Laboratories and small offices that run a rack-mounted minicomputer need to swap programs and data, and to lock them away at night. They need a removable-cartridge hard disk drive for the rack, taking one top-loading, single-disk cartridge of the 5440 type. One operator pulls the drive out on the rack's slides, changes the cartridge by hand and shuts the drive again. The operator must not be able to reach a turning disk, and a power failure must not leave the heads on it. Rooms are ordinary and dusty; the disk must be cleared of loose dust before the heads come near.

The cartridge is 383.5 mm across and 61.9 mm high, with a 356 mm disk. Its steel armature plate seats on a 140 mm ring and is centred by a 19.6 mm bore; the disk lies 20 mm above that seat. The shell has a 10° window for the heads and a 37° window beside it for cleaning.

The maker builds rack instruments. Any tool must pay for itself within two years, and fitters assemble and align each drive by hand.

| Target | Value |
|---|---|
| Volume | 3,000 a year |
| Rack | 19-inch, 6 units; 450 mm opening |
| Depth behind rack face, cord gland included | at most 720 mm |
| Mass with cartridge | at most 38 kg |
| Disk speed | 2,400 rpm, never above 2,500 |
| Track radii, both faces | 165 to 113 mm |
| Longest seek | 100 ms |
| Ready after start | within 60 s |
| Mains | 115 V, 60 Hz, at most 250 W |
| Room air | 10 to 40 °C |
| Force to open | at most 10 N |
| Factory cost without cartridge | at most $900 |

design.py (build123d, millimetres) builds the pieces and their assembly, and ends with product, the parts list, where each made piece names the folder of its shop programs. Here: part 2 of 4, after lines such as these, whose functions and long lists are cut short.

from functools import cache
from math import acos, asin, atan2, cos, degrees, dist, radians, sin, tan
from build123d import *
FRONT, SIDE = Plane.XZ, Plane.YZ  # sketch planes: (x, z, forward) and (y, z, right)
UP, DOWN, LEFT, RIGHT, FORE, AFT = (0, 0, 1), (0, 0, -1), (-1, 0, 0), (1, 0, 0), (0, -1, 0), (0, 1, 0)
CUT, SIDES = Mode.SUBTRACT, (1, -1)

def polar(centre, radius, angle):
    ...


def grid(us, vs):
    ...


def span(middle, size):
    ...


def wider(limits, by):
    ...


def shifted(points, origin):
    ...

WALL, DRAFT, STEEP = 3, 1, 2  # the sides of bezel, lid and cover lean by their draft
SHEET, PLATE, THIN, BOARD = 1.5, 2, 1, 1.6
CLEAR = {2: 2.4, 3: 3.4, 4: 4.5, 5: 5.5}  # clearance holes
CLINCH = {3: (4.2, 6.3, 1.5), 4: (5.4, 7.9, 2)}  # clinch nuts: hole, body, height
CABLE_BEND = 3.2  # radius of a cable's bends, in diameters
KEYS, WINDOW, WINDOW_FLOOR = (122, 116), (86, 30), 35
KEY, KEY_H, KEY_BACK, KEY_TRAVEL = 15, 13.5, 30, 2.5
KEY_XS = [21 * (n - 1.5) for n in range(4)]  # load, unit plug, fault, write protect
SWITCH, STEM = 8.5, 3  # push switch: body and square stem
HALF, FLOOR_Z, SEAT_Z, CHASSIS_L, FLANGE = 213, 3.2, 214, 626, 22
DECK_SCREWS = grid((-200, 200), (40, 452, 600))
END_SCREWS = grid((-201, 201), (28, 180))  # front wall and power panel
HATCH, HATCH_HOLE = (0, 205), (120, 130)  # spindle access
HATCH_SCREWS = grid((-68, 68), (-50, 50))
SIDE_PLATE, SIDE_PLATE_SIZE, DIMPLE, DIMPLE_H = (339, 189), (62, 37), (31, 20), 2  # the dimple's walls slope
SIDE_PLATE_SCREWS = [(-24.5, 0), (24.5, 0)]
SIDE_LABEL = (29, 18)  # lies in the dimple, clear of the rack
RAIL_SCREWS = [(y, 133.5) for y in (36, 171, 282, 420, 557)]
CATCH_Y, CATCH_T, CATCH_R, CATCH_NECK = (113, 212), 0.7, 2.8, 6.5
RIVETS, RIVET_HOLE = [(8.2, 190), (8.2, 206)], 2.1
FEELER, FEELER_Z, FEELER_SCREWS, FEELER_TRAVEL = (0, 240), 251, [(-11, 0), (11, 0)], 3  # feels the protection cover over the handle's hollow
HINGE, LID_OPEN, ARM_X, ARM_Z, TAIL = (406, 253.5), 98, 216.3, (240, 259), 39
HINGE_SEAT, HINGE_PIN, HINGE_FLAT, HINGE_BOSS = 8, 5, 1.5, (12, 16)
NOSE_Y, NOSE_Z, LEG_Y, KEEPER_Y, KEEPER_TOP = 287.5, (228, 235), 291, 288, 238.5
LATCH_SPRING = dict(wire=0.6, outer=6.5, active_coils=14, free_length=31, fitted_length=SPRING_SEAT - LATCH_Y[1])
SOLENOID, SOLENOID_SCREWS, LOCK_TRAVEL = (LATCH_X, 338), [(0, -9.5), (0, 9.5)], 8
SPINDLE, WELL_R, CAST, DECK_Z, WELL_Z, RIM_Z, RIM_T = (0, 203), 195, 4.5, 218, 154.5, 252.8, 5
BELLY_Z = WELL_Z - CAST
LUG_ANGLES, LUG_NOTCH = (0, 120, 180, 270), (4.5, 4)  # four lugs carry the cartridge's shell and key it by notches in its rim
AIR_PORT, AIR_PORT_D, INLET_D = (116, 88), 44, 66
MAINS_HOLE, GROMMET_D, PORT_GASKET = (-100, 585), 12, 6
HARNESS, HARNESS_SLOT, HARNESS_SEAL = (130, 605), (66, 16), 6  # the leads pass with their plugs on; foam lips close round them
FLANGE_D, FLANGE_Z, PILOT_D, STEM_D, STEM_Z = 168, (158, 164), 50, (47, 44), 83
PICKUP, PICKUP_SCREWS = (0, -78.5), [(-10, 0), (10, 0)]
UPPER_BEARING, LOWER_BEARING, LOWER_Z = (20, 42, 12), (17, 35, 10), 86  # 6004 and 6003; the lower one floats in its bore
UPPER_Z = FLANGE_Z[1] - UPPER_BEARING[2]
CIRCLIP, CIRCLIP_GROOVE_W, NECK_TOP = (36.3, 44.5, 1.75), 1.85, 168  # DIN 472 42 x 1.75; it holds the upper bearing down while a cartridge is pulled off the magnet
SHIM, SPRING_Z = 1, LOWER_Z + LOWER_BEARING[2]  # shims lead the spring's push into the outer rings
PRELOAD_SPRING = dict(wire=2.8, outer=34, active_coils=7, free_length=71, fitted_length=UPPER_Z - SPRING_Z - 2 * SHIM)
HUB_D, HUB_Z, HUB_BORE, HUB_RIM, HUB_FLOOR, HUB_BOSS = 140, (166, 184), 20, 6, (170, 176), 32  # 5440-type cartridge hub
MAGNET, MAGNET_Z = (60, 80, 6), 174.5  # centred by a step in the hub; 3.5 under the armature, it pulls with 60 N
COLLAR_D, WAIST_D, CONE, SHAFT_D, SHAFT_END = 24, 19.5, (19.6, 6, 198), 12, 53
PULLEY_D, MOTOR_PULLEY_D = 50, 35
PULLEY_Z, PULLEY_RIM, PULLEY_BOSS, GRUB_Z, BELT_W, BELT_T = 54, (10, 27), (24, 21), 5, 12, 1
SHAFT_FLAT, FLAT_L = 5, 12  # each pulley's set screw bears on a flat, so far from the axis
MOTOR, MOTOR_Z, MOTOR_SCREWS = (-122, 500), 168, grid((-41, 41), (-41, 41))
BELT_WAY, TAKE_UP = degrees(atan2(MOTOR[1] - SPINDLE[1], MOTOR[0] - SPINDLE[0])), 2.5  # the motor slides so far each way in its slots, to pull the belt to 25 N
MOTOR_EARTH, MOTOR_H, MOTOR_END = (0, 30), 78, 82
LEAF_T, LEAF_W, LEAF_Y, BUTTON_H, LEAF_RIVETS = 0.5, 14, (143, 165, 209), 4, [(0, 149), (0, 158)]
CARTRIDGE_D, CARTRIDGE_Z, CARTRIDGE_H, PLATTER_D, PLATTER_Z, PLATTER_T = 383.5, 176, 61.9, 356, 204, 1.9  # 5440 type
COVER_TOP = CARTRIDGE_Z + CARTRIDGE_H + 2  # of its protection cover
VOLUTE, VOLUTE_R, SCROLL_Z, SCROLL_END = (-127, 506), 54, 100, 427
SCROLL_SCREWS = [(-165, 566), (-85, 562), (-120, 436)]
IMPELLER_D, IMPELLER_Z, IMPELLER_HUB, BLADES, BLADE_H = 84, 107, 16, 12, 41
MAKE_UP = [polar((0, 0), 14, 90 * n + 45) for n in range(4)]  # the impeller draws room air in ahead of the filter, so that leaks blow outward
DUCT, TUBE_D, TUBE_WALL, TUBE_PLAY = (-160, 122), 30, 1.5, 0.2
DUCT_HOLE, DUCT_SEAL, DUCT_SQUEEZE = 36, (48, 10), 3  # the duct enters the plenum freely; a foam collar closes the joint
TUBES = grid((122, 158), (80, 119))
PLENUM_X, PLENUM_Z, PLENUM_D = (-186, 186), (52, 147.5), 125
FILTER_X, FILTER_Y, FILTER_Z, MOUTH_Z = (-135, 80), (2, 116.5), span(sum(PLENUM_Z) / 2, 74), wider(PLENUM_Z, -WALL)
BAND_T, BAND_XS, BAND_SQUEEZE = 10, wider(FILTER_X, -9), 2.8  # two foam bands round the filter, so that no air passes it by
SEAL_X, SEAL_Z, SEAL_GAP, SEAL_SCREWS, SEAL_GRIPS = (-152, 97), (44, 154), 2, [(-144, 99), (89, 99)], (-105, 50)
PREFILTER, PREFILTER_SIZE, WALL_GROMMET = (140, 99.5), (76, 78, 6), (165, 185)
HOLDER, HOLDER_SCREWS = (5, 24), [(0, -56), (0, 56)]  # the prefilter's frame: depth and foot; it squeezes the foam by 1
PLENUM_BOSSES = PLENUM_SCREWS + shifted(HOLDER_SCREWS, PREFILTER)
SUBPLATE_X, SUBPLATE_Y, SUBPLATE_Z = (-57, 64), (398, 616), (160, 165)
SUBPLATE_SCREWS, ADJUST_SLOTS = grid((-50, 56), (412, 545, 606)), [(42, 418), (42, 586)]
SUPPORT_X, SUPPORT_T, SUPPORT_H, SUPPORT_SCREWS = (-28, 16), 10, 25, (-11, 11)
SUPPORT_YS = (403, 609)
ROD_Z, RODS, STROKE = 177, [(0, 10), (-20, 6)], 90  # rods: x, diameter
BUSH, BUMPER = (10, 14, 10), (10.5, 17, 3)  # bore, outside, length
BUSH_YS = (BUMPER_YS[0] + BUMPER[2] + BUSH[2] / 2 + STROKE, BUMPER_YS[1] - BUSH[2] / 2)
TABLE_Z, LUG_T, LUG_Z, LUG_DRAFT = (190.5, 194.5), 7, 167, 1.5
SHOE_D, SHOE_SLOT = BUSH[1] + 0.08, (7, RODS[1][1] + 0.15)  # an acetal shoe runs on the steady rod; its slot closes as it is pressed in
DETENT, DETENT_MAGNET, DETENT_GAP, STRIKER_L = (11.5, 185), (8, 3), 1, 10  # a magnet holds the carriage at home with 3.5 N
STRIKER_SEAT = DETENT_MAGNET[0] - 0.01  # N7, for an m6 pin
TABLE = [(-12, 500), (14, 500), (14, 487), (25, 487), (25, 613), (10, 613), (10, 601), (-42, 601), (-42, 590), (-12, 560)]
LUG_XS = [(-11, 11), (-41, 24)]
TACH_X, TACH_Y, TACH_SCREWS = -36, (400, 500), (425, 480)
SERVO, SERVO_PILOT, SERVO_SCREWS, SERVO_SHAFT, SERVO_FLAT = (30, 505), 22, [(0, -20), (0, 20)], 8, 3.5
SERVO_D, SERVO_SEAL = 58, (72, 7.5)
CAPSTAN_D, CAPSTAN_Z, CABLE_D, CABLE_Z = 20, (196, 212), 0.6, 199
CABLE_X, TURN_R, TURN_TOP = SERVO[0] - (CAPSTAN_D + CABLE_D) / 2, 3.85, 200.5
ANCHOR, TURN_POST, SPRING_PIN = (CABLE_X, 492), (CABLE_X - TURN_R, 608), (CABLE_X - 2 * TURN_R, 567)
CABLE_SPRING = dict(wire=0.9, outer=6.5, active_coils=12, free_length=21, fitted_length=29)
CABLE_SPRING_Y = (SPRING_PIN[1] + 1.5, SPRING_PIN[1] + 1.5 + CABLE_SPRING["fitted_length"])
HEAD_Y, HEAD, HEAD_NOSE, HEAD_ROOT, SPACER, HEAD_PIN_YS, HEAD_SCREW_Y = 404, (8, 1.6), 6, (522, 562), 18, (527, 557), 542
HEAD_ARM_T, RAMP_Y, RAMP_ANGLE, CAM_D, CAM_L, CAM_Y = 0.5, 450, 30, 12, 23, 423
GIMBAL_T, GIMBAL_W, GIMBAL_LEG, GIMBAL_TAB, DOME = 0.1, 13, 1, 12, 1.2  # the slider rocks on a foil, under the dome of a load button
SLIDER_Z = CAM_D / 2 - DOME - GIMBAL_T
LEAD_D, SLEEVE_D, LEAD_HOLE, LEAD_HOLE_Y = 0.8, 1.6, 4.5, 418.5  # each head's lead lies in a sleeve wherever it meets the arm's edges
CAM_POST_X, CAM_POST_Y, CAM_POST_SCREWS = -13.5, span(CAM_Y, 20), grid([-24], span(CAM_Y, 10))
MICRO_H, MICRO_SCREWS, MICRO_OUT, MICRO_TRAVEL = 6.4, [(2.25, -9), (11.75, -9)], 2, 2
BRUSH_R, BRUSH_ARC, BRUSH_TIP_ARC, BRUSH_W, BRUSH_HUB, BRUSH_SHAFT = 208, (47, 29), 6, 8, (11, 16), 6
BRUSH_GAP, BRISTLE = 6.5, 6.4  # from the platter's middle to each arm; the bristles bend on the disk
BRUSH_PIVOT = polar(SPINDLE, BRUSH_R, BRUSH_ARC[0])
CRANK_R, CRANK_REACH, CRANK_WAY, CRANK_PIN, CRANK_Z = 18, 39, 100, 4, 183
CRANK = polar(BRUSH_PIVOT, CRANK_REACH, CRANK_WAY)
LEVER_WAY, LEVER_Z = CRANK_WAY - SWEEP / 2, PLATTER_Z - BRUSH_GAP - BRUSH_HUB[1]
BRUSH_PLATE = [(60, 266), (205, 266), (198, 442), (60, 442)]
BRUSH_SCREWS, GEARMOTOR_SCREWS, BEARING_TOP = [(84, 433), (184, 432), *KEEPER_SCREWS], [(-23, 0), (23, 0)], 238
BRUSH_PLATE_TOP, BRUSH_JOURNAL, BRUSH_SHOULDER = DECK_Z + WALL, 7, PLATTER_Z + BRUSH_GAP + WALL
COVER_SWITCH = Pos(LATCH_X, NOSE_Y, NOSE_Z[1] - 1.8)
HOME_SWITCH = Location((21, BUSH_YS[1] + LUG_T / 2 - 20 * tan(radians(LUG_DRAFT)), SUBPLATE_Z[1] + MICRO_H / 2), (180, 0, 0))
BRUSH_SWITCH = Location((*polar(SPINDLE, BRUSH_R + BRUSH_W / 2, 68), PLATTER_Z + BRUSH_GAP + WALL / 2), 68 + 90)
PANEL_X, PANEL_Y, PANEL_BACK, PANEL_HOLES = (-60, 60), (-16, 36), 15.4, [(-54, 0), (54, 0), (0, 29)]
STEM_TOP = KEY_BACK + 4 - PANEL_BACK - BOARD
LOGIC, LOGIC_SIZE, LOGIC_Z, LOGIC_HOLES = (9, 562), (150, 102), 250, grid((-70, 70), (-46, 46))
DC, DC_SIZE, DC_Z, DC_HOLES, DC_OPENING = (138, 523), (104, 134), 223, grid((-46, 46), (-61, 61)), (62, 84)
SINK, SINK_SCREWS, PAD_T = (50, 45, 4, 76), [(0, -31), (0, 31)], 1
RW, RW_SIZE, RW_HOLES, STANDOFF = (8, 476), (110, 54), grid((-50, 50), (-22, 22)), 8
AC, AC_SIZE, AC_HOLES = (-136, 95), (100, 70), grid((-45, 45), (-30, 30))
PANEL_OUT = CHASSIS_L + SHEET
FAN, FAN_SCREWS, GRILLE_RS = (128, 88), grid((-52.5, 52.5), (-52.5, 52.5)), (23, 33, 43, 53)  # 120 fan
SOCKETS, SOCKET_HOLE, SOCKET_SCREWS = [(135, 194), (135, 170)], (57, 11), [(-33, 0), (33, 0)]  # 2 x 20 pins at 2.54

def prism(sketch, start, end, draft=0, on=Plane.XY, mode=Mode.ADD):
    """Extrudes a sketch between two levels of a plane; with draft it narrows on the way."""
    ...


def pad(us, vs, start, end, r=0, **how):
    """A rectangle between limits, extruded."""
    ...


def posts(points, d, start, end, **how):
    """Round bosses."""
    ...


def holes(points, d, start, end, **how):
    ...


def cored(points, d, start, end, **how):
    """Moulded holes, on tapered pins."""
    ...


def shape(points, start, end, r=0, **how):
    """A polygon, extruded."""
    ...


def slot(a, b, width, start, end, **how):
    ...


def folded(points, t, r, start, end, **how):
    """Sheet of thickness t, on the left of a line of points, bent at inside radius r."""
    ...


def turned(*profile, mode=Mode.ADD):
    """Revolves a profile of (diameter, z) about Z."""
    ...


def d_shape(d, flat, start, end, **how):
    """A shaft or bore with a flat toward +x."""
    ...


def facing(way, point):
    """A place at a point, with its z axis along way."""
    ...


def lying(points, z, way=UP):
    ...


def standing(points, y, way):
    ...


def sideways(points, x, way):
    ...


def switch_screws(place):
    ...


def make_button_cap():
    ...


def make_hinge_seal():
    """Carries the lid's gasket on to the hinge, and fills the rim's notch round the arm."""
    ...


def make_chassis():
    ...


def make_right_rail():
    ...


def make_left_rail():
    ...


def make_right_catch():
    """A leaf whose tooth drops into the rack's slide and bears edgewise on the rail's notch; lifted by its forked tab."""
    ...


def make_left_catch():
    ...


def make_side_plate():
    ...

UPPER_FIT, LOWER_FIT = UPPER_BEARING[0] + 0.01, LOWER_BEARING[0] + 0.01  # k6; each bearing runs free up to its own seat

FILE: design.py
SHAFT_UPPER = [(CONE[1], CONE[2]), (CONE[0], HUB_Z[1]), (CONE[0], HUB_FLOOR[1] + 1), (HUB_BORE + 0.04, HUB_FLOOR[1]), (HUB_BORE + 0.04, HUB_Z[0]), (COLLAR_D, HUB_Z[0])]
SHAFT_LOWER = [(SHAFT_D - 1, SHAFT_END), (SHAFT_D - 0.02, SHAFT_END + 0.5), (SHAFT_D - 0.02, LOWER_Z), (LOWER_FIT - 1, LOWER_Z), (LOWER_FIT, LOWER_Z + 0.5), (LOWER_FIT, SPRING_Z),
               (WAIST_D, SPRING_Z), (WAIST_D, UPPER_Z - 1), (UPPER_FIT, UPPER_Z), (UPPER_FIT, FLANGE_Z[1]), (COLLAR_D, FLANGE_Z[1])]
HUB_TOP = [(HUB_D - 1, HUB_Z[1]), (HUB_D, HUB_Z[1] - 0.5), (HUB_D, HUB_FLOOR[0])]
HUB_INSIDE = [(HUB_D - 2 * HUB_RIM, HUB_Z[1]), (HUB_D - 2 * HUB_RIM, HUB_FLOOR[1]), (MAGNET[1] + 0.1, HUB_FLOOR[1]), (MAGNET[1] + 0.1, MAGNET_Z), (HUB_BORE, MAGNET_Z), (HUB_BORE, HUB_Z[0])]
HUB_UNDER = [(HUB_BOSS, HUB_Z[0]), (HUB_BOSS, HUB_FLOOR[0]), (HUB_D, HUB_FLOOR[0])]
PULLEY_H = LOWER_Z - PULLEY_Z


def make_spindle_shaft():
    with BuildPart() as shaft:
        turned((0, SHAFT_END), *SHAFT_LOWER, *SHAFT_UPPER[::-1], (0, CONE[2]))
        pad((SHAFT_FLAT, SHAFT_D), span(0, SHAFT_D), SHAFT_END, SHAFT_END + FLAT_L, mode=CUT)
    return shaft.part


def make_hub():
    with BuildPart() as hub:
        turned(*HUB_UNDER, *HUB_TOP[1::-1], *HUB_INSIDE)
    return hub.part


def pulley_profiles(d):
    """From the lower end and from the upper end, to the crown."""
    (low, top), (boss, shoulder) = PULLEY_RIM, PULLEY_BOSS
    return [(boss - 1, 0), (boss, 0.5), (boss, low), (d - 0.8, low), (d, low + 3), (d, top - 3)], [(shoulder, PULLEY_H), (shoulder, top), (d - 0.8, top), (d, top - 3)]


def make_pulley(d=PULLEY_D):
    lower, upper = pulley_profiles(d)
    with BuildPart() as pulley:
        turned((SHAFT_D, 0), *lower, *upper[2::-1], (SHAFT_D, PULLEY_H))
        holes([(0, GRUB_Z)], 5, 0, d, on=SIDE)
    return pulley.part


def make_motor_pulley():
    return make_pulley(MOTOR_PULLEY_D)


def make_ground_leaf():
    foot, rise, tip = LEAF_Y
    top = SHAFT_END - BUTTON_H - LEAF_T
    with BuildPart() as leaf:
        folded([(foot, FLOOR_Z), (rise, FLOOR_Z), (rise, top), (tip, top)], LEAF_T, 1.5, -LEAF_W / 2, LEAF_W / 2, on=SIDE)
        holes(LEAF_RIVETS, RIVET_HOLE, FLOOR_Z, FLOOR_Z + LEAF_T)
    return leaf.part


# Air loop
def make_impeller():
    with BuildPart() as impeller:
        posts([(0, 0)], IMPELLER_D, 0, WALL - 0.5, draft=DRAFT)
        posts([(0, 0)], 17, WALL - 0.5, IMPELLER_HUB, draft=DRAFT)
        for n in range(BLADES):
            angle = n * 360 / BLADES
            slot(polar((0, 0), 24, angle), polar((0, 0), IMPELLER_D / 2 - 2, angle + 15), 2.2, WALL - 0.5, BLADE_H, draft=DRAFT / 2)
        d_shape(SHAFT_D - 0.11, SHAFT_FLAT, 0, IMPELLER_HUB, mode=CUT)
        holes(MAKE_UP, 6, 0, WALL)
    return impeller.part


def scroll_room(grow):
    with BuildSketch() as outline:
        with Locations(Location(VOLUTE, 225)):
            Circle(VOLUTE_R + grow)
        with Locations((DUCT[0], (SCROLL_END - grow + VOLUTE[1]) / 2)):
            Rectangle(2 * (DUCT[0] - VOLUTE[0] + VOLUTE_R + grow), VOLUTE[1] - SCROLL_END + grow)
        fillet(outline.vertices().filter_by_position(Axis.Y, 0, VOLUTE[1] - 1), 5)
    with BuildPart() as room:
        prism(outline.sketch, BELLY_Z, SCROLL_Z + WALL - grow, draft=DRAFT)
    return room.part


def make_scroll():
    with BuildPart() as scroll:
        add(scroll_room(WALL))
        for point in SCROLL_SCREWS:
            slot(VOLUTE, point, 14, BELLY_Z, BELLY_Z - WALL, draft=DRAFT)
        add(scroll_room(0), mode=CUT)
        holes(SCROLL_SCREWS, CLEAR[4], BELLY_Z - WALL, BELLY_Z)
        holes([MOTOR], SHAFT_D + 2 * TAKE_UP + 2, SCROLL_Z, SCROLL_Z + WALL)
        holes([DUCT], TUBE_D + TUBE_PLAY, 10 - SCROLL_END, -10 - SCROLL_END, on=FRONT)
    return scroll.part


def plenum_room(inset):
    with BuildPart() as room:
        pad(wider(PLENUM_X, -inset), wider(PLENUM_Z, -inset), 0, inset - PLENUM_D, r=5 - inset + 1.5, draft=DRAFT, on=FRONT)
    return room.part


def make_plenum():
    with BuildPart() as plenum:
        add(plenum_room(0))
        pad(wider(PLENUM_X, 3), wider(PLENUM_Z, 15), 0, -WALL, r=4, draft=DRAFT, on=FRONT)
        posts(PLENUM_BOSSES, 9, -WALL, -13, draft=DRAFT, on=FRONT)
        add(plenum_room(WALL), mode=CUT)
        for x, z in grid(wider(FILTER_X, 1.7), wider(MOUTH_Z, -7)):  # guides of the filter
            pad(span(x, 2.6), span(z, 14), WALL - PLENUM_D, -PLENUM_D / 2, draft=DRAFT / 2, on=FRONT)
        cored(PLENUM_BOSSES, 3.5, -13, 0, on=FRONT)
        holes(TUBES, TUBE_D + TUBE_PLAY, WALL - PLENUM_D, -PLENUM_D, on=FRONT)
        holes([DUCT], DUCT_HOLE, WALL - PLENUM_D, -PLENUM_D, on=FRONT)
        holes([AIR_PORT], AIR_PORT_D, PLENUM_Z[1] - 10, BELLY_Z)
    return plenum.part


def seal_grips(grow):
    """Two finger recesses; their backs hold the filter in."""
    with BuildPart() as grips:
        for x in SEAL_GRIPS:
            pad(span(x, 22 + 2 * grow), span(sum(SEAL_Z) / 2, 50 + 2 * grow), WALL, WALL - grow - SEAL_GAP - SHEET - FILTER_Y[0] + 0.5, r=3 + grow, draft=STEEP)
    return grips.part


def make_seal_cover():
    with BuildPart() as cover:
        pad(SEAL_X, SEAL_Z, 0, 2 * WALL, r=5, draft=STEEP)
        pad(wider(SEAL_X, -2.5), wider(SEAL_Z, -2.5), 2 * WALL, WALL, r=2.5, draft=STEEP, mode=CUT)
        add(seal_grips(WALL))
        add(seal_grips(0), mode=CUT)
        posts(SEAL_SCREWS, 8.5, 0, -SEAL_GAP, draft=STEEP)
        holes(SEAL_SCREWS, CLEAR[4], -SEAL_GAP, WALL)
    return cover.part


def make_seal_gasket():
    with BuildPart() as gasket:
        pad(SEAL_X, SEAL_Z, 0, 3, r=5)
        pad(FILTER_X, MOUTH_Z, 0, 3, r=3, mode=CUT)
        holes(SEAL_SCREWS, 9, 0, 3)
    return gasket.part

def make_filter_band():
    front, back = wider((-SHEET - SEAL_GAP, PLENUM_D - WALL), BAND_SQUEEZE)
    mouth, end = (wider(MOUTH_Z, BAND_SQUEEZE - y * tan(radians(DRAFT))) for y in (front, back))
    with BuildPart() as band:
        shape([(front, mouth[0]), (back, end[0]), (back, end[1]), (front, mouth[1])], 0, BAND_T)
        pad(FILTER_Y, FILTER_Z, 0, BAND_T, mode=CUT)
    return band.part


def frame(size, border, thick):
    with BuildPart() as part:
        pad(span(0, size[0] + 2 * border), span(0, size[1] + 2 * border), 0, thick, r=3)
        if border:
            pad(span(0, size[0]), span(0, size[1]), 0, thick, r=3, mode=CUT)
    return part.part


def ring(bore, outside, length):
    with BuildPart() as part:
        posts([(0, 0)], outside, 0, length)
        if bore:
            holes([(0, 0)], bore, 0, length)
    return part.part


def make_port_gasket():
    return ring(AIR_PORT_D, AIR_PORT_D + 24, PORT_GASKET)


def make_board_gasket():
    return frame(DC_OPENING, 8, DC_Z - DECK_Z + 3)


def make_duct_seal():
    return ring(TUBE_D, *DUCT_SEAL)


def make_servo_seal():
    return ring(SERVO_D, *SERVO_SEAL)


def make_harness_seal():
    with BuildPart() as seal:
        pad(span(0, HARNESS_SLOT[0] + 16), span(0, HARNESS_SLOT[1] + 12), 0, HARNESS_SEAL, r=3)
        pad(span(0, HARNESS_SLOT[0] - 4), span(0, 3), 0, HARNESS_SEAL, r=1, mode=CUT)
    return seal.part


def make_prefilter():
    return frame(PREFILTER_SIZE, 0, PREFILTER_SIZE[2])


def make_prefilter_holder():
    """A folded frame; the foam is glued in, and comes off with it."""
    (wide, high, _), (deep, foot) = PREFILTER_SIZE, HOLDER
    low, top = span(0, high)
    with BuildPart() as holder:
        folded([(low - foot, 0), (low, 0), (low, deep), (top, deep), (top, 0), (top + foot, 0)], THIN, THIN, -wide / 2, wide / 2, on=SIDE)
        pad(span(0, wide - 10), span(0, high - 8), deep, deep + THIN, r=3, mode=CUT)
        for x, y in grid(SIDES, SIDES):  # the feet clear the plenum's own screws
            pad((14 * x, wide * x), (47 * y, high * y), 0, THIN, mode=CUT)
        holes(HOLDER_SCREWS, CLEAR[4], 0, THIN)
    return holder.part


def make_exchanger_tube():
    return ring(TUBE_D - 2 * TUBE_WALL, TUBE_D, PLENUM_D + SHEET + 1.5)


def make_air_duct():
    return ring(TUBE_D - 2 * TUBE_WALL, TUBE_D, SCROLL_END - PLENUM_D + 8)


# Positioner
SUBPLATE_HOLES = [(SUBPLATE_SCREWS + grid(SUPPORT_SCREWS, SUPPORT_YS) + shifted(SERVO_SCREWS, SERVO), CLEAR[4]),
                  (CAM_POST_SCREWS + grid([TACH_X], TACH_SCREWS), CLEAR[3]), (switch_screws(HOME_SWITCH), 2)]


def make_subplate():
    with BuildPart() as plate:
        pad(SUBPLATE_X, SUBPLATE_Y, *SUBPLATE_Z, r=8)
        holes([SERVO], SERVO_PILOT + 0.3, *SUBPLATE_Z)
        for x, y in ADJUST_SLOTS:
            slot((x, y - 5), (x, y + 5), 5, *SUBPLATE_Z, mode=CUT)
        for points, d in SUBPLATE_HOLES:
            holes(points, d, *SUBPLATE_Z)
    return plate.part


def make_rod_support():
    rod_z = ROD_Z - SUBPLATE_Z[1]
    with BuildPart() as support:
        pad(SUPPORT_X, span(0, SUPPORT_T), 0, SUPPORT_H)
        for x, d in RODS:
            holes([(x, rod_z)], d, -SUPPORT_T, SUPPORT_T, on=FRONT)
            holes([(x, 0)], 3, rod_z, SUPPORT_H)
        holes(grid(SUPPORT_SCREWS, [0]), 4, 0, SUPPORT_H)
    return support.part


def carriage_casting():
    with BuildPart() as carriage:
        shape(TABLE, *TABLE_Z, r=2, draft=3)
        posts([ANCHOR], 7.5, TABLE_Z[1], CABLE_Z - CABLE_D / 2, draft=3)
        posts([TURN_POST], 7.5, TABLE_Z[1], TURN_TOP, draft=3)
        for xs, y in zip(LUG_XS, BUSH_YS):
            pad(xs, span(y, LUG_T), TABLE_Z[0], LUG_Z, r=2, draft=LUG_DRAFT)
    return carriage.part


def make_carriage():
    rear = span(-BUSH_YS[1], LUG_T)
    with BuildPart() as carriage:
        add(carriage_casting())
        holes([(RODS[0][0], ROD_Z)], BUSH[1], -SUBPLATE_Y[0], -SUBPLATE_Y[1], on=FRONT)
        for point, d in (((RODS[1][0], ROD_Z), BUSH[1]), ((TACH_X, ROD_Z), 4), (DETENT, STRIKER_SEAT)):
            holes([point], d, *rear, on=FRONT)
        holes([ANCHOR, TURN_POST, SPRING_PIN, *grid([0], (HEAD_SCREW_Y, *HEAD_PIN_YS))], 3, TABLE_Z[0], TURN_TOP)
    return carriage.part


def make_rod_shoe():
    with BuildPart() as shoe:
        turned((0, 0), (SHOE_D, 0), (SHOE_D, LUG_T - 0.5), (SHOE_D - 1, LUG_T), (0, LUG_T))
        pad(span(0, SHOE_SLOT[0]), span(0, SHOE_SLOT[1]), 0, LUG_T, r=0.5, mode=CUT)
    return shoe.part


HEAD_PINS, HEAD_SCREW = [(0, y - HEAD_ROOT[0]) for y in HEAD_PIN_YS], (0, HEAD_SCREW_Y - HEAD_ROOT[0])


def make_head_spacer():
    with BuildPart() as spacer:
        pad(span(0, SPACER), (0, HEAD_ROOT[1] - HEAD_ROOT[0]), -SPACER / 2, SPACER / 2)
        holes([HEAD_SCREW], CLEAR[3], -SPACER, SPACER)
        holes(HEAD_PINS, 3, -SPACER, SPACER)
    return spacer.part


def make_head_clamp():
    with BuildPart() as clamp:
        pad(span(0, SPACER), (0, HEAD_ROOT[1] - HEAD_ROOT[0]), 0, SHEET, r=1)
        holes([HEAD_SCREW, *HEAD_PINS], CLEAR[3], 0, SHEET)
    return clamp.part


def make_head_arm():
    """y = 0 at the clamp's edge, z = 0 in the platter's middle."""
    head, ramp, end = (y - HEAD_ROOT[0] for y in (HEAD_Y, RAMP_Y, HEAD_ROOT[1]))
    near, far = CAM_D / 2, SPACER / 2
    with BuildPart() as arm:
        folded([(head - HEAD_NOSE, near), (ramp, near), (ramp + (far - near) / tan(radians(RAMP_ANGLE)), far), (end, far)], HEAD_ARM_T, 4 * HEAD_ARM_T, -far, far, on=SIDE)
        chamfer(arm.edges().filter_by(Axis.Z).group_by(Axis.Y)[0], 2.5)
        holes([(0, LEAD_HOLE_Y - HEAD_ROOT[0])], LEAD_HOLE, 0, SPACER)
        holes([(0, head)], RIVET_HOLE, 0, SPACER)
        holes([HEAD_SCREW], CLEAR[3], 0, SPACER)
        holes(HEAD_PINS[:1], 3.1, 0, SPACER)
        slot(*shifted([(0, -0.5), (0, 0.5)], HEAD_PINS[1]), 3.1, 0, SPACER, mode=CUT)
    return arm.part


def make_gimbal():
    """A tongue for the slider, hung between two legs; y = 0 under the load button."""
    half, tongue, tab = GIMBAL_W / 2, HEAD[0] / 2, CAM_D / 2 - GIMBAL_T
    window = half - GIMBAL_LEG
    with BuildPart() as gimbal:
        folded([(-HEAD_NOSE, SLIDER_Z), (half, SLIDER_Z), (half + DOME, tab), (GIMBAL_TAB, tab)], GIMBAL_T, 4 * GIMBAL_T, -half, half, on=SIDE)
        shape([(-window, -tongue), (-tongue, -tongue), (-tongue, tongue), (tongue, tongue), (tongue, -tongue), (window, -tongue), (window, window), (-window, window)], 0, CAM_D, mode=CUT)
    return gimbal.part


def make_cam_post():
    with BuildPart() as post:
        folded([(TACH_X + 7, SUBPLATE_Z[1]), (CAM_POST_X, SUBPLATE_Z[1]), (CAM_POST_X, PLATTER_Z + 6)], PLATE, PLATE, -CAM_POST_Y[0], -CAM_POST_Y[1], on=FRONT)
        holes(CAM_POST_SCREWS, CLINCH[3][0], SUBPLATE_Z[1], SUBPLATE_Z[1] + PLATE)
        holes([(CAM_Y, PLATTER_Z)], 3.2, CAM_POST_X - PLATE, CAM_POST_X, on=SIDE)
    return post.part


CAM_PROFILE, CAM_PILOT = [(CAM_D - 2, CAM_L), (CAM_D, CAM_L - 1), (CAM_D, 0)], 2.4
CAPSTAN_H = CAPSTAN_Z[1] - CAPSTAN_Z[0]
CAPSTAN_PROFILE = [(CAPSTAN_D - 1, CAPSTAN_H), (CAPSTAN_D, CAPSTAN_H - 0.5), (CAPSTAN_D, 1.5), (CAPSTAN_D + 2, 1.5), (CAPSTAN_D + 2, 0)]
CAPSTAN_GRUB_Z = CAPSTAN_H - 4


def make_load_cam():
    with BuildPart() as cam:
        turned((CAM_PILOT, CAM_L), *CAM_PROFILE, (CAM_PILOT, 0))
    return cam.part


def make_capstan():
    with BuildPart() as capstan:
        turned((SERVO_SHAFT, CAPSTAN_H), *CAPSTAN_PROFILE, (SERVO_SHAFT, 0))
        holes([(0, CAPSTAN_GRUB_Z)], 3, 0, CAPSTAN_D, on=SIDE)
    return capstan.part


# Brush unit
def brush_plate_moulding():
    with BuildPart() as plate:
        with BuildSketch() as outline:
            Polygon(*BRUSH_PLATE, align=None)
            with Locations(SPINDLE):
                Circle(WELL_R + 1, mode=CUT)
            fillet(outline.vertices(), 4)
        prism(outline.sketch, DECK_Z, BRUSH_PLATE_TOP, draft=STEEP)
        posts([BRUSH_PIVOT], 12.5, BRUSH_PLATE_TOP, BEARING_TOP, draft=DRAFT)
        posts([BRUSH_PIVOT], 12.5, DECK_Z, BRUSH_SHOULDER + 0.4, draft=DRAFT)
        posts(switch_screws(COVER_SWITCH), 5.5, BRUSH_PLATE_TOP, COVER_SWITCH.position.Z - MICRO_H / 2, draft=DRAFT)
        posts(switch_screws(BRUSH_SWITCH), 5.5, DECK_Z, BRUSH_SWITCH.position.Z + MICRO_H / 2, draft=DRAFT)
        cored(switch_screws(COVER_SWITCH), 1.9, COVER_SWITCH.position.Z - MICRO_H / 2, DECK_Z)
        cored(switch_screws(BRUSH_SWITCH), 1.9, BRUSH_SWITCH.position.Z + MICRO_H / 2, BRUSH_PLATE_TOP)
        for end in (BEARING_TOP, BRUSH_SHOULDER):
            cored([BRUSH_PIVOT], BRUSH_JOURNAL - 0.4, end, DECK_Z)
        for points, d in (([SOLENOID], 7), (BRUSH_SCREWS, CLEAR[4]), (shifted(SOLENOID_SCREWS, SOLENOID) + shifted(GEARMOTOR_SCREWS, CRANK), CLEAR[3])):
            holes(points, d, PLATTER_Z, RIM_Z)
    return plate.part


def make_brush_plate():
    with BuildPart() as plate:
        add(brush_plate_moulding())
        holes([BRUSH_PIVOT], BRUSH_JOURNAL, BRUSH_SHOULDER, BEARING_TOP)
    return plate.part


def brush_arc(start, width, low, top, **how):
    """A strip about the spindle, from so many degrees past the brush pivot to the arm's end."""
    with BuildSketch() as strip:
        with BuildLine(mode=Mode.PRIVATE) as arc:
            CenterArc(polar((0, 0), -BRUSH_R, BRUSH_ARC[0]), BRUSH_R, BRUSH_ARC[0] + start, BRUSH_ARC[1] - start)
        SlotArc(arc.edge(), width)
    prism(strip.sketch, low, top, **how)


def make_brush_arm():
    with BuildPart() as arm:
        brush_arc(0, BRUSH_W, 0, -WALL, draft=DRAFT)
        posts([(0, 0)], BRUSH_HUB[0], 0, -BRUSH_HUB[1], draft=DRAFT / 2)
        holes([(0, 0)], BRUSH_SHAFT - 0.1, 0, -BRUSH_HUB[1])
    return arm.part


def make_brush_lever():
    with BuildPart() as lever:
        slot((0, 0), (CRANK_REACH + CRANK_R + 1, 0), BRUSH_HUB[0] - 0.5, 0, -WALL, draft=DRAFT)
        posts([(0, 0)], BRUSH_HUB[0], 0, -8, draft=DRAFT / 2)
        holes([(0, 0)], BRUSH_SHAFT - 0.1, 0, -8)
        slot((CRANK_REACH - CRANK_R - 1, 0), (CRANK_REACH + CRANK_R + 1, 0), CRANK_PIN + 0.2, 0, -WALL, mode=CUT)
    return lever.part


def make_crank_cam():
    with BuildPart() as crank:
        slot((0, 0), (CRANK_R, 0), 12, 0, WALL, draft=DRAFT)
        posts([(0, 0)], 10, WALL, 11, draft=DRAFT)
        posts([(CRANK_R, 0)], CRANK_PIN, 0, -5.5, draft=DRAFT / 2)
        d_shape(4.88, 2, 0, 11, mode=CUT)
    return crank.part


BRUSH_SHAFT_PROFILE = [(BRUSH_SHAFT - 1, LEVER_Z - 8), (BRUSH_SHAFT, LEVER_Z - 7.5), (BRUSH_SHAFT, BRUSH_SHOULDER), (BRUSH_JOURNAL - 0.05, BRUSH_SHOULDER),
                       (BRUSH_JOURNAL - 0.05, BEARING_TOP), (9.5, BEARING_TOP), (9.5, BEARING_TOP + 2)]


def make_brush_shaft():
    with BuildPart() as shaft:
        turned((0, BRUSH_SHAFT_PROFILE[0][1]), *BRUSH_SHAFT_PROFILE, (0, BRUSH_SHAFT_PROFILE[-1][1]))
    return shaft.part


# Boards
def board(xs, ys, points, d):
    with BuildPart() as part:
        pad(xs, ys, 0, BOARD, r=2)
        holes(points, d, 0, BOARD)
    return part.part


def make_panel_board():
    return board(PANEL_X, PANEL_Y, PANEL_HOLES, 3.2)


def make_logic_board():
    return board(span(0, LOGIC_SIZE[0]), span(0, LOGIC_SIZE[1]), LOGIC_HOLES, 3.2)


def make_dc_servo_board():
    return board(span(0, DC_SIZE[0]), span(0, DC_SIZE[1]), DC_HOLES + SINK_SCREWS, 4.3)


def make_read_write_board():
    return board(span(0, RW_SIZE[0]), span(0, RW_SIZE[1]), RW_HOLES, 3.2)


def make_ac_servo_board():
    return board(span(0, AC_SIZE[0]), span(0, AC_SIZE[1]), AC_HOLES, 3.2)


def make_heat_sink():
    wide, deep, wall, long = SINK
    with BuildPart() as sink:
        pad(span(0, wide), span(0, long), 0, -deep)
        pad(span(0, wide - 2 * wall), span(0, long), -wall, -deep, mode=CUT)
        holes(SINK_SCREWS, 4, 0, -wall)
    return sink.part


def make_thermal_pad():
    with BuildPart() as part:
        pad(span(0, SINK[0]), span(0, SINK[3]), 0, PAD_T, r=2)
        holes(SINK_SCREWS, CLEAR[4], 0, PAD_T)
    return part.part


def coil(spring):
    return ring(spring["outer"] - 2 * spring["wire"], spring["outer"], spring["fitted_length"])


def make_latch_spring():
    return coil(LATCH_SPRING)


def make_cable_spring():
    return coil(CABLE_SPRING)


def make_preload_spring():
    return coil(PRELOAD_SPRING)


# Bought parts, to their catalogue sizes
HEADS = {"ISO7045": {2: (4, 1.6), 3: (5.6, 2.4), 4: (8, 3.1), 5: (9.5, 3.7)}, "ISO7380": {3: (5.7, 1.65), 4: (7.6, 2.2)}}


@cache
def screw(kind, d, length):
    wide, high = HEADS[kind][d] if kind in HEADS else (1.9 * d, 0.83 * d)
    with BuildPart() as part:
        tip = (0.2 * d, 0.8 * d) if kind == "TAPPING" else (0.76 * d, 0.12 * d)
        turned((0, -length), (tip[0], -length), (d, tip[1] - length), (d, 0), (wide, 0), (wide, high), (0, high))
        fillet(part.edges().sort_by(Axis.Z)[-1], high * (0.85 if kind == "ISO7380" else 0.55))
        if kind == "ISO7380":
            shape([polar((0, 0), 0.37 * d, 60 * n) for n in range(6)], high, 0.4 * high, mode=CUT)
        else:
            for w, l in ((0.2, 0.9), (0.9, 0.2)):
                pad(span(0, w * d), span(0, l * d), high, 0.4 * high, mode=CUT)
    return part.part


def set_screw(d, length):
    with BuildPart() as part:
        turned((0, -length), (0.76 * d, -length), (d, 0.12 * d - length), (d, 0), (0, 0))
        shape([polar((0, 0), 0.29 * d, 60 * n) for n in range(6)], 0, -0.5 * d, mode=CUT)
    return part.part


def nut(d, flats, high):
    with BuildPart() as part:
        shape([polar((0, 0), flats / 2 / cos(radians(30)), 60 * n) for n in range(6)], 0, high)
        holes([(0, 0)], d, 0, high)
    return part.part


def lathed(*profile):
    with BuildPart() as part:
        turned(*profile)
    return part.part


def clinch_nut(d):
    shank, wide, high = CLINCH[d]
    return lathed((d, -0.9), (shank, -0.9), (shank, 0), (wide, 0), (wide, high), (d, high))


def rivet(grip):
    return lathed((0, DOME), (2, 0.9), (3.5, 0), (2, 0), (2, -grip), (3.5, -grip), (2, -grip - 0.9), (0, -grip - DOME))


def grommet(sheet):
    return lathed((7, -2), (15, -2), (15, 0), (GROMMET_D, 0), (GROMMET_D, sheet), (14, sheet), (GROMMET_D, sheet + 2), (7, sheet + 2))


def bearing(bore, outside, wide):
    middle = bore + 0.32 * (outside - bore)
    return ring(bore, middle, wide), ring(middle + 0.5, outside, wide)


def circlip():
    with BuildPart() as part:
        add(ring(*CIRCLIP))
        pad(span(0, 10), (0, CIRCLIP[1]), 0, CIRCLIP[2], mode=CUT)
    return part.part


def unit(size, points, d, depth=8, r=2):
    """A box that stands on z = 0, with blind holes in its base."""
    with BuildPart() as part:
        pad(span(0, size[0]), span(0, size[1]), 0, size[2], r=r)
        holes(points, d, 0, depth)
    return part.part

def spindle_motor():
    """Its shaft runs through to the top, where an anvil backs it while impeller and retainer are pressed on."""
    with BuildPart() as stator:
        pad(span(0, 100), span(0, 100), 0, 4, r=9)
        turned((0, 4), (90, 4), (90, 72), (84, MOTOR_H), (30, MOTOR_H), (30, MOTOR_END), (0, MOTOR_END))
        holes([(0, 0)], SHAFT_D + 0.5, 0, MOTOR_END)
        holes([MOTOR_EARTH], 4, MOTOR_H, MOTOR_H - 10)
        for point in MOTOR_SCREWS:
            slot(polar(point, -TAKE_UP, BELT_WAY), polar(point, TAKE_UP, BELT_WAY), CLEAR[5], 0, 4, mode=CUT)
    with BuildPart() as shaft:
        posts([(0, 0)], SHAFT_D - 0.02, -20, MOTOR_END)
        d_shape(SHAFT_D - 0.02, SHAFT_FLAT, -20, SHAFT_END - MOTOR_Z)
    return stator.part, shaft.part

def servo_motor():
    with BuildPart() as stator:
        turned((0, -70), (SERVO_D - 4, -70), (SERVO_D, -68), (SERVO_D, 0), (SERVO_PILOT, 0), (SERVO_PILOT, 2), (0, 2))
        holes([(0, 0)], SERVO_SHAFT + 0.5, -11, 2)
        holes(SERVO_SCREWS, 4, 0, -8)
    with BuildPart() as shaft:
        top = CAPSTAN_Z[1] - SUBPLATE_Z[0]
        posts([(0, 0)], SERVO_SHAFT - 0.02, -10, top)
        pad((SERVO_FLAT, SERVO_SHAFT), span(0, SERVO_SHAFT), top, top - CAPSTAN_H / 2, mode=CUT)  # for the capstan's set screw
    return stator.part, shaft.part


def gearmotor():
    with BuildPart() as body:
        posts([(0, 0)], 35, 0, -22)
        slot(*GEARMOTOR_SCREWS, 8, 0, -3)
        holes(GEARMOTOR_SCREWS, 3, 0, -3)
        holes([(0, 0)], 5.5, -16, -22)
    with BuildPart() as shaft:
        d_shape(4.98, 2, -17, CRANK_Z - DECK_Z)
    return body.part, shaft.part


def solenoid():
    with BuildPart() as body:
        pad(span(0, 18), span(0, 26), 0, -24, r=1)
        holes([(0, 0)], 6.2, 0, -24)
        holes(SOLENOID_SCREWS, 3, 0, -6)
    top = NOSE_Z[1] - DECK_Z
    return body.part, lathed((0, -28), (6, -28), (6, top), (0, top))


def tachometer():
    with BuildPart() as coil_tube:
        pad(span(0, 13), TACH_Y, SUBPLATE_Z[1], ROD_Z + 7)
        holes([(0, ROD_Z)], 5, -TACH_Y[0], -TACH_Y[1], on=FRONT)
        holes(grid([0], TACH_SCREWS), 3, SUBPLATE_Z[1], SUBPLATE_Z[1] + 6)
    with BuildPart() as rod:
        posts([(0, ROD_Z)], 4, 4 - TACH_Y[1], -BUSH_YS[1] - 2.5, on=FRONT)
    return coil_tube.part, rod.part


def microswitch():
    with BuildPart() as body:
        pad((-3, 17), (-12, -MICRO_OUT), -MICRO_H / 2, MICRO_H / 2)
        pad(span(0, 3.2), (-6, 0), -2.3, 2.3, mode=CUT)
        holes(MICRO_SCREWS, 2.4, -MICRO_H, MICRO_H)
    with BuildPart() as button:
        pad(span(0, 3), (-5, 0), -2.2, 2.2, r=1)
    return body.part, button.part


def feeler_switch():
    tip = COVER_TOP - FEELER_Z
    with BuildPart() as body:
        slot(*FEELER_SCREWS, 7, 0, -2)
        pad(span(0, 13), span(0, 10), 0, -8, r=1)
        holes(FEELER_SCREWS, 3.2, 0, -2)
        holes([(0, 0)], 4.2, -1, -8)
    return body.part, lathed((0, -1.5), (4, -1.5), (4, tip + 1), (2, tip), (0, tip))


def friction_hinge():
    """Knurled barrel and flatted shaft; z = 0 on the drive's centre plane."""
    shoulder, mouth, knurl, bore = HALF - HINGE_BOSS[0] + 1.1, HALF - 1.5, HINGE_SEAT + 0.08, HINGE_PIN + 0.05
    with BuildPart() as shaft:
        posts([(0, 0)], HINGE_PIN, shoulder - 10, ARM_X - 0.5)
        d_shape(HINGE_PIN, HINGE_FLAT, ARM_X - 0.5, ARM_X + PLATE + 0.2)
    return lathed((0, shoulder - 14), (9.5, shoulder - 14), (9.5, shoulder), (knurl, shoulder), (knurl, mouth), (bore, mouth), (bore, shoulder - 10), (0, shoulder - 10)), shaft.part


def unit_select():
    """A socket of four contacts, and the plug whose links give the drive's number."""
    pins = grid(span(0, 2.54), span(0, 2.54))
    with BuildPart() as socket:
        pad(span(0, 5), span(0, 5), 0, SWITCH)
        holes(pins, 0.8, 2, SWITCH)
    with BuildPart() as plug:
        posts(pins, 0.8, 3, SWITCH)
        pad(span(0, 5), span(0, 5), SWITCH, SWITCH + 2.5)
        pad(span(0, STEM), span(0, STEM), SWITCH, STEM_TOP)
    return socket.part, plug.part


def push_switch():
    with BuildPart() as body:
        pad(span(0, SWITCH), span(0, SWITCH), 0, SWITCH)
        pad(span(0, STEM + 0.2), span(0, STEM + 0.2), 1, SWITCH, mode=CUT)
    with BuildPart() as stem:
        pad(span(0, STEM), span(0, STEM), 1 + KEY_TRAVEL, STEM_TOP)
    with BuildPart() as socket:
        pad(span(0, SWITCH), span(0, SWITCH), 0, SWITCH)
        pad(span(0, STEM), span(0, STEM), SWITCH, STEM_TOP)
    return body.part, stem.part, socket.part


def pickup():
    with BuildPart() as part:
        slot(*PICKUP_SCREWS, 7, 0, 2)
        pad(span(0, 12), span(0, 9), 0, HUB_Z[1] + 3 - FLANGE_Z[1], r=1.5)
        holes(PICKUP_SCREWS, CLEAR[3], 0, 2)
    return part.part


def belt():
    spread = degrees(acos((PULLEY_D - MOTOR_PULLEY_D) / 2 / dist(SPINDLE, MOTOR)))
    with BuildPart() as part:
        for grow, mode in ((BELT_T, Mode.ADD), (0, CUT)):
            with BuildSketch() as loop:
                with BuildLine():
                    large = ThreePointArc(*[polar(SPINDLE, PULLEY_D / 2 + grow, BELT_WAY + a) for a in (spread, 180, -spread)])
                    small = ThreePointArc(*[polar(MOTOR, MOTOR_PULLEY_D / 2 + grow, BELT_WAY + a) for a in (spread, 0, -spread)])
                    for end in (0, 1):
                        Line(large @ end, small @ end)
                make_face()
            prism(loop.sketch, -BELT_W / 2, BELT_W / 2, mode=mode)
    return part.part


def tension_cable():
    """With a swaged eye at each end."""
    hook, eye = (SPRING_PIN[0], CABLE_SPRING_Y[1]), CABLE_SPRING["outer"] - 2 * CABLE_SPRING["wire"]
    with BuildPart() as part:
        with BuildLine() as run:
            strand = Line(ANCHOR, (CABLE_X, TURN_POST[1]))
            Line(JernArc(strand @ 1, strand % 1, TURN_R, 180) @ 1, hook)
        with BuildSketch(Plane(strand @ 0, z_dir=AFT)):
            Circle(CABLE_D / 2)
        sweep(path=run.wire())
        for point, outside in ((ANCHOR, 3.2 + 2 * CABLE_D), (hook, eye)):
            posts([point], outside, -CABLE_D / 2 - 0.01, CABLE_D / 2 + 0.01)
            holes([point], 3.2, -CABLE_D, CABLE_D)
    return part.part


def head_slider():
    with BuildPart() as part:
        pad(span(0, HEAD[0]), span(0, HEAD[0]), SLIDER_Z - HEAD[1], SLIDER_Z, r=1)
    return part.part


def sleeve_way(side, beyond=0):
    """Through the head arm's hole, along its back and over its left edge, to its root; inside the cam's post and clear of the cam."""
    back, beside = HEAD_ARM_T + SLEEVE_D / 2, -(SPACER + SLEEVE_D) / 2
    low, high, tail = CAM_D / 2 + back, SPACER / 2 + back, SPACER / 2 - 0.5
    foot = RAMP_Y - back * tan(radians(RAMP_ANGLE / 2))
    corners = [(0, LEAD_HOLE_Y - 1.5, low - 2), (0, LEAD_HOLE_Y + 1.5, low), (0, foot, low), (0, foot + (high - low) / tan(radians(RAMP_ANGLE)), high),
               (0, 480, high), (beside - 0.5, 490, high), (beside - 0.5, 497, tail), (beside, HEAD_ROOT[0], tail), (beside, 535 + beyond, tail)]
    return [(x, y, PLATTER_Z + side * z) for x, y, z in corners]


def lead_sleeve(side):
    with BuildPart() as part:
        with BuildLine() as run:
            FilletPolyline(*sleeve_way(side), radius=CABLE_BEND * LEAD_D)
        with BuildSketch(Plane(run.wire() @ 0, z_dir=run.wire() % 0)):
            Circle(SLEEVE_D / 2)
            Circle(LEAD_D / 2, mode=CUT)
        sweep(path=run.wire())
    return part.part


def brush_tip():
    with BuildPart() as part:
        brush_arc(BRUSH_ARC[1] - BRUSH_TIP_ARC, BRUSH_W - 2, 0, BRISTLE)
    return part.part


def air_filter():
    with BuildPart() as part:
        pad(FILTER_X, FILTER_Y, *FILTER_Z)
        for x, way in zip(FILTER_X, SIDES):  # the pleated faces
            pad(wider(FILTER_Y, -6), wider(FILTER_Z, -6), x, x + 6 * way, on=SIDE, mode=CUT)
        for grow, mode in ((0.8, Mode.ADD), (0, CUT)):  # a strap to pull it out by
            pad(span(sum(FILTER_X) / 2, 70 + 2 * grow), (FILTER_Y[0] - 3.5 - grow, FILTER_Y[0]), *span(sum(FILTER_Z) / 2, 16), mode=mode)
    return part.part


def cartridge():
    """Shell, disk, armature and protection cover of a 5440-type cartridge."""
    top, step, (low, high), seat = CARTRIDGE_Z + CARTRIDGE_H, CARTRIDGE_Z + 50, span(PLATTER_Z, PLATTER_T), HUB_Z[1]
    with BuildPart() as shell:
        turned((CARTRIDGE_D - 4, CARTRIDGE_Z), (CARTRIDGE_D, CARTRIDGE_Z), (CARTRIDGE_D, step), (364, step), (364, top), (120, top), (120, top - 16), (0, top - 16),
               (0, high + 5), (40, high + 5), (40, top - 18), (124, top - 18), (124, top - 2), (360, top - 2), (360, step - 2), (CARTRIDGE_D - 4, step - 2))
        pad(span(0, 121), span(0, 16), top - 6, top)  # handle
        for angle in LUG_ANGLES:
            slot(polar((0, 0), WELL_R - 10, angle), polar((0, 0), WELL_R, angle), LUG_NOTCH[0], CARTRIDGE_Z, CARTRIDGE_Z + LUG_NOTCH[1], mode=CUT)
        for window in ((44, 81), (85, 95)):  # for the brushes and the heads
            shape([(0, 0)] + [polar((0, 0), CARTRIDGE_D, a) for a in window], PLATTER_Z - 14, PLATTER_Z + 14, mode=CUT)
    with BuildPart() as disk:
        turned((CONE[0], seat), (50, seat), (50, seat + 2), (110, seat + 2), (110, low), (PLATTER_D, low), (PLATTER_D, high), (110, high), (110, high + 4),
               (0, high + 4), (0, CONE[2] + 1), (CONE[1], CONE[2] + 1), (CONE[1], CONE[2]))
    with BuildPart() as armature:
        turned((50, seat), (HUB_D + 6, seat), (HUB_D + 6, seat + 2), (50, seat + 2))
        with Locations((0, 0, seat + 1)), PolarLocations(HUB_D / 2 + 3, 40):  # sector slots
            Box(5, 1.5, 2, mode=CUT)
    return shell.part, disk.part, armature.part, lathed((0, top), (366, top), (366, step + 1), (370.3, step + 1), (370.3, COVER_TOP), (0, COVER_TOP))


def fan():
    with BuildPart() as part:
        pad(span(0, 120), span(0, 120), 0, 25, r=6)
        holes([(0, 0)], 116, 0, 25)
        posts([(0, 0)], 42, 0, 23)
        for angle in (45, 135):
            slot(polar((0, 0), -60, angle), polar((0, 0), 60, angle), 5, 0, 3)
        for n in range(7):
            with Locations(Rot(0, 0, n * 360 / 7) * Location((37, 0, 14), (30, 0, 0))):
                Box(36, 26, 1.5)
        holes(FAN_SCREWS, 4.2, 0, 25)
    return part.part


def breaker():
    with BuildPart() as part:
        pad(span(0, 21), span(0, 15), 0, 2)
        shape([(-8, 2), (8, 2), (8, 3), (-8, 5)], -5, 5, on=FRONT)
        pad(span(0, 19), span(0, 12.7), 0, -17)
        pad(span(0, 20.4), span(0, 6), -SHEET, -SHEET - 2)  # snap arms
    return part.part


def interface_socket():
    with BuildPart() as part:
        pad(span(0, SOCKET_HOLE[0] + 17), span(0, 14), 0, 4, r=2)
        pad(span(0, SOCKET_HOLE[0] - 0.6), span(0, SOCKET_HOLE[1] - 0.6), -5, 12)
        pad(span(0, SOCKET_HOLE[0] - 4), span(0, SOCKET_HOLE[1] - 4), -5, 2, mode=CUT)
        holes(SOCKET_SCREWS, 3, 0, 4)
    return part.part


def terminator():
    """Ends the bus in the spare socket of the last drive."""
    with BuildPart() as part:
        pad(span(0, SOCKET_HOLE[0] - 4), span(0, SOCKET_HOLE[1] - 4), -5, 2)
        pad(span(0, SOCKET_HOLE[0]), span(0, SOCKET_HOLE[1]), -5, -15, r=2)
    return part.part


def cable_clip():
    with BuildPart() as part:
        pad((-11, 5), span(0, 10), 0, 2)
        posts([(-11, 5)], 10, -5, 5, on=FRONT)
        holes([(-11, 5)], 7, -5, 5, on=FRONT)
        holes([(0, 0)], CLEAR[4], 0, 2)
    return part.part


def tie_base():
    with BuildPart() as part:
        pad(span(0, 19), span(0, 19), 0, 1.5, r=2)
        pad(span(0, 8), span(0, 8), 0, 4, r=1)
        pad(span(0, 4), span(0, 8), 1.5, 3, mode=CUT)
    return part.part


def mains_plug():
    with BuildPart() as part:
        pad(span(0, 16), span(0, 14), 14, 0, r=5, draft=8)
        pad(span(0, 26), span(0, 20), 14, 36, r=5)
        for x in SIDES:  # blades and earth pin to NEMA 5-15
            pad(span(6.35 * x, 1.5), span(-4.5, 6.35), 36, 52)
        posts([(0, 7.4)], 4.8, 36, 55)
    return part.part


def cable_gland():
    with BuildPart() as part:
        turned((8, -8), (16, -8), (16, 3.5), (15.2, 3.5), (15.2, 5.5), (21.2, 5.5), (21.2, 20), (15.2, 25), (8, 25))
        add(nut(16, 19, 3.5))
    return part.part


if __name__ == "__main__":
    here = Location()
    m3, m3_long, m4, m4_long, m5 = (screw("ISO7045", d, length) for d, length in ((3, 8), (3, 10), (4, 10), (4, 16), (5, 16)))
    button_head, tapping, tapping_large, tapping_small = screw("ISO7380", 4, 8), screw("TAPPING", 2.9, 9.5), screw("TAPPING", 4.2, 13), screw("TAPPING", 2.2, 13)
    washer3, washer4, washer5, nut4 = ring(3.2, 7, 0.5), ring(4.3, 9, 0.8), ring(5.3, 10, 1), nut(4, 7, 3.2)
    clinch3, clinch4, standoff, grub = clinch_nut(3), clinch_nut(4), ring(3, 4.2, STANDOFF), set_screw(3, 8)
    (upper_inner, upper_outer), (lower_inner, lower_outer) = bearing(*UPPER_BEARING), bearing(*LOWER_BEARING)
    (motor, motor_shaft), (servo, servo_shaft), (brush_motor, brush_motor_shaft) = spindle_motor(), servo_motor(), gearmotor()
    (lock, plunger), (tach, tach_rod), (switch, switch_button), (key_switch, key_stem, key_socket) = solenoid(), tachometer(), microswitch(), push_switch()
    shell, disk, armature, protection = cartridge()
    (feeler, feeler_plunger), (hinge_barrel, hinge_shaft), (unit_socket, unit_plug) = feeler_switch(), friction_hinge(), unit_select()
    cap, gimbal, support, head_arm, slider, brush_arm, tip, tube = (make_button_cap(), make_gimbal(), make_rod_support(), make_head_arm(), head_slider(),
                                                                    make_brush_arm(), brush_tip(), make_exchanger_tube())
    bush, insert, socket, clip, catch_rivet, leaf_rivet = ring(BUSH[0], BUSH[1] + 0.03, BUSH[2]), ring(4, 5, -6), interface_socket(), cable_clip(), rivet(PLATE + CATCH_T), rivet(THIN + LEAF_T)
    hinge_seal, bumper, band, toothed = make_hinge_seal(), ring(*BUMPER), make_filter_band(), ring(4.3, 8, 0.8)
    magnet = lathed((MAGNET[0], 0), (MAGNET[1] - 1, 0), (MAGNET[1], 0.5), (MAGNET[1], MAGNET[2]), (MAGNET[0], MAGNET[2]))

    inner_x, rail_x, rear_in, seal_y = HALF - SHEET, HALF + PLATE, CHASSIS_L - SHEET, -SHEET - SEAL_GAP
    on_spindle, on_pivot, on_lock, on_crank = Pos(*SPINDLE), Pos(*BRUSH_PIVOT), Pos(*SOLENOID, DECK_Z), Pos(*CRANK, DECK_Z)
    keys, pin_way = [(KEYS[0] + x, KEYS[1]) for x in KEY_XS], LEVER_WAY - 90
    heads = [Location((0, HEAD_ROOT[0], PLATTER_Z), (0, turn, 0)) for turn in (0, 180)]
    noses = [place * Pos(0, HEAD_Y - HEAD_ROOT[0]) for place in heads]
    arm_zs = [BRUSH_SHOULDER, PLATTER_Z - BRUSH_GAP]
    switches = [COVER_SWITCH, HOME_SWITCH, BRUSH_SWITCH]
    pulleys = [(*point, PULLEY_Z) for point in (SPINDLE, MOTOR)]
    spacer_top, detent_y = PLATTER_Z + SPACER / 2 + HEAD_ARM_T, SUPPORT_YS[1] - SUPPORT_T / 2
    hinges, motor_earth = [facing(way, (0, *HINGE)) for way in (RIGHT, LEFT)], Pos(*MOTOR, MOTOR_Z) * Pos(*MOTOR_EARTH, MOTOR_H)
    panel_at, logic_at, dc_at = facing(FORE, (KEYS[0], -PANEL_BACK, KEYS[1])), facing(DOWN, (*LOGIC, LOGIC_Z)), Pos(*DC, DC_Z)

    rw_at, ac_at = Pos(*RW, DECK_Z + STANDOFF), facing(FORE, (AC[0], PANEL_OUT - STANDOFF, AC[1]))

    def inside(point):
        """On the inner face of the power panel."""
        return facing(FORE, (point[0], CHASSIS_L, point[1]))

    def on_board(place, points):
        return [place * Pos(x, y, BOARD) for x, y in points]

    assembly = Compound(children=[
        here * make_chassis(),  # Chassis-1

        *[place * clinch4 for place in sideways(RAIL_SCREWS, inner_x, LEFT) + sideways(RAIL_SCREWS, -inner_x, RIGHT) + lying(DECK_SCREWS, SEAT_Z - SHEET, DOWN)
          + standing(END_SCREWS, SHEET, AFT) + standing(END_SCREWS, rear_in, FORE) + lying(shifted(HATCH_SCREWS, HATCH), FLOOR_Z + SHEET)],  # Chassis nut
        *[place * clinch3 for place in sideways(shifted(SIDE_PLATE_SCREWS, SIDE_PLATE), inner_x, LEFT)],  # Side plate nut
        facing(LEFT, (rail_x, *SIDE_PLATE)) * make_side_plate(),  # Side plate-1
        facing(RIGHT, (rail_x - DIMPLE_H, *SIDE_PLATE)) * frame(SIDE_LABEL, 0, 0.2),  # Warning label-1
        *[place * screw("ISO7380", 3, 6) for place in sideways(shifted(SIDE_PLATE_SCREWS, SIDE_PLATE), rail_x, RIGHT)],  # Side plate screw
        Pos(HALF, 0, 0) * make_right_rail(),  # Right rail-1
        Pos(-HALF, 0, 0) * make_left_rail(),  # Left rail-1
        Pos(HALF, 0, 0) * make_right_catch(),  # Right catch-1
        Pos(-HALF, 0, 0) * make_left_catch(),  # Left catch-1
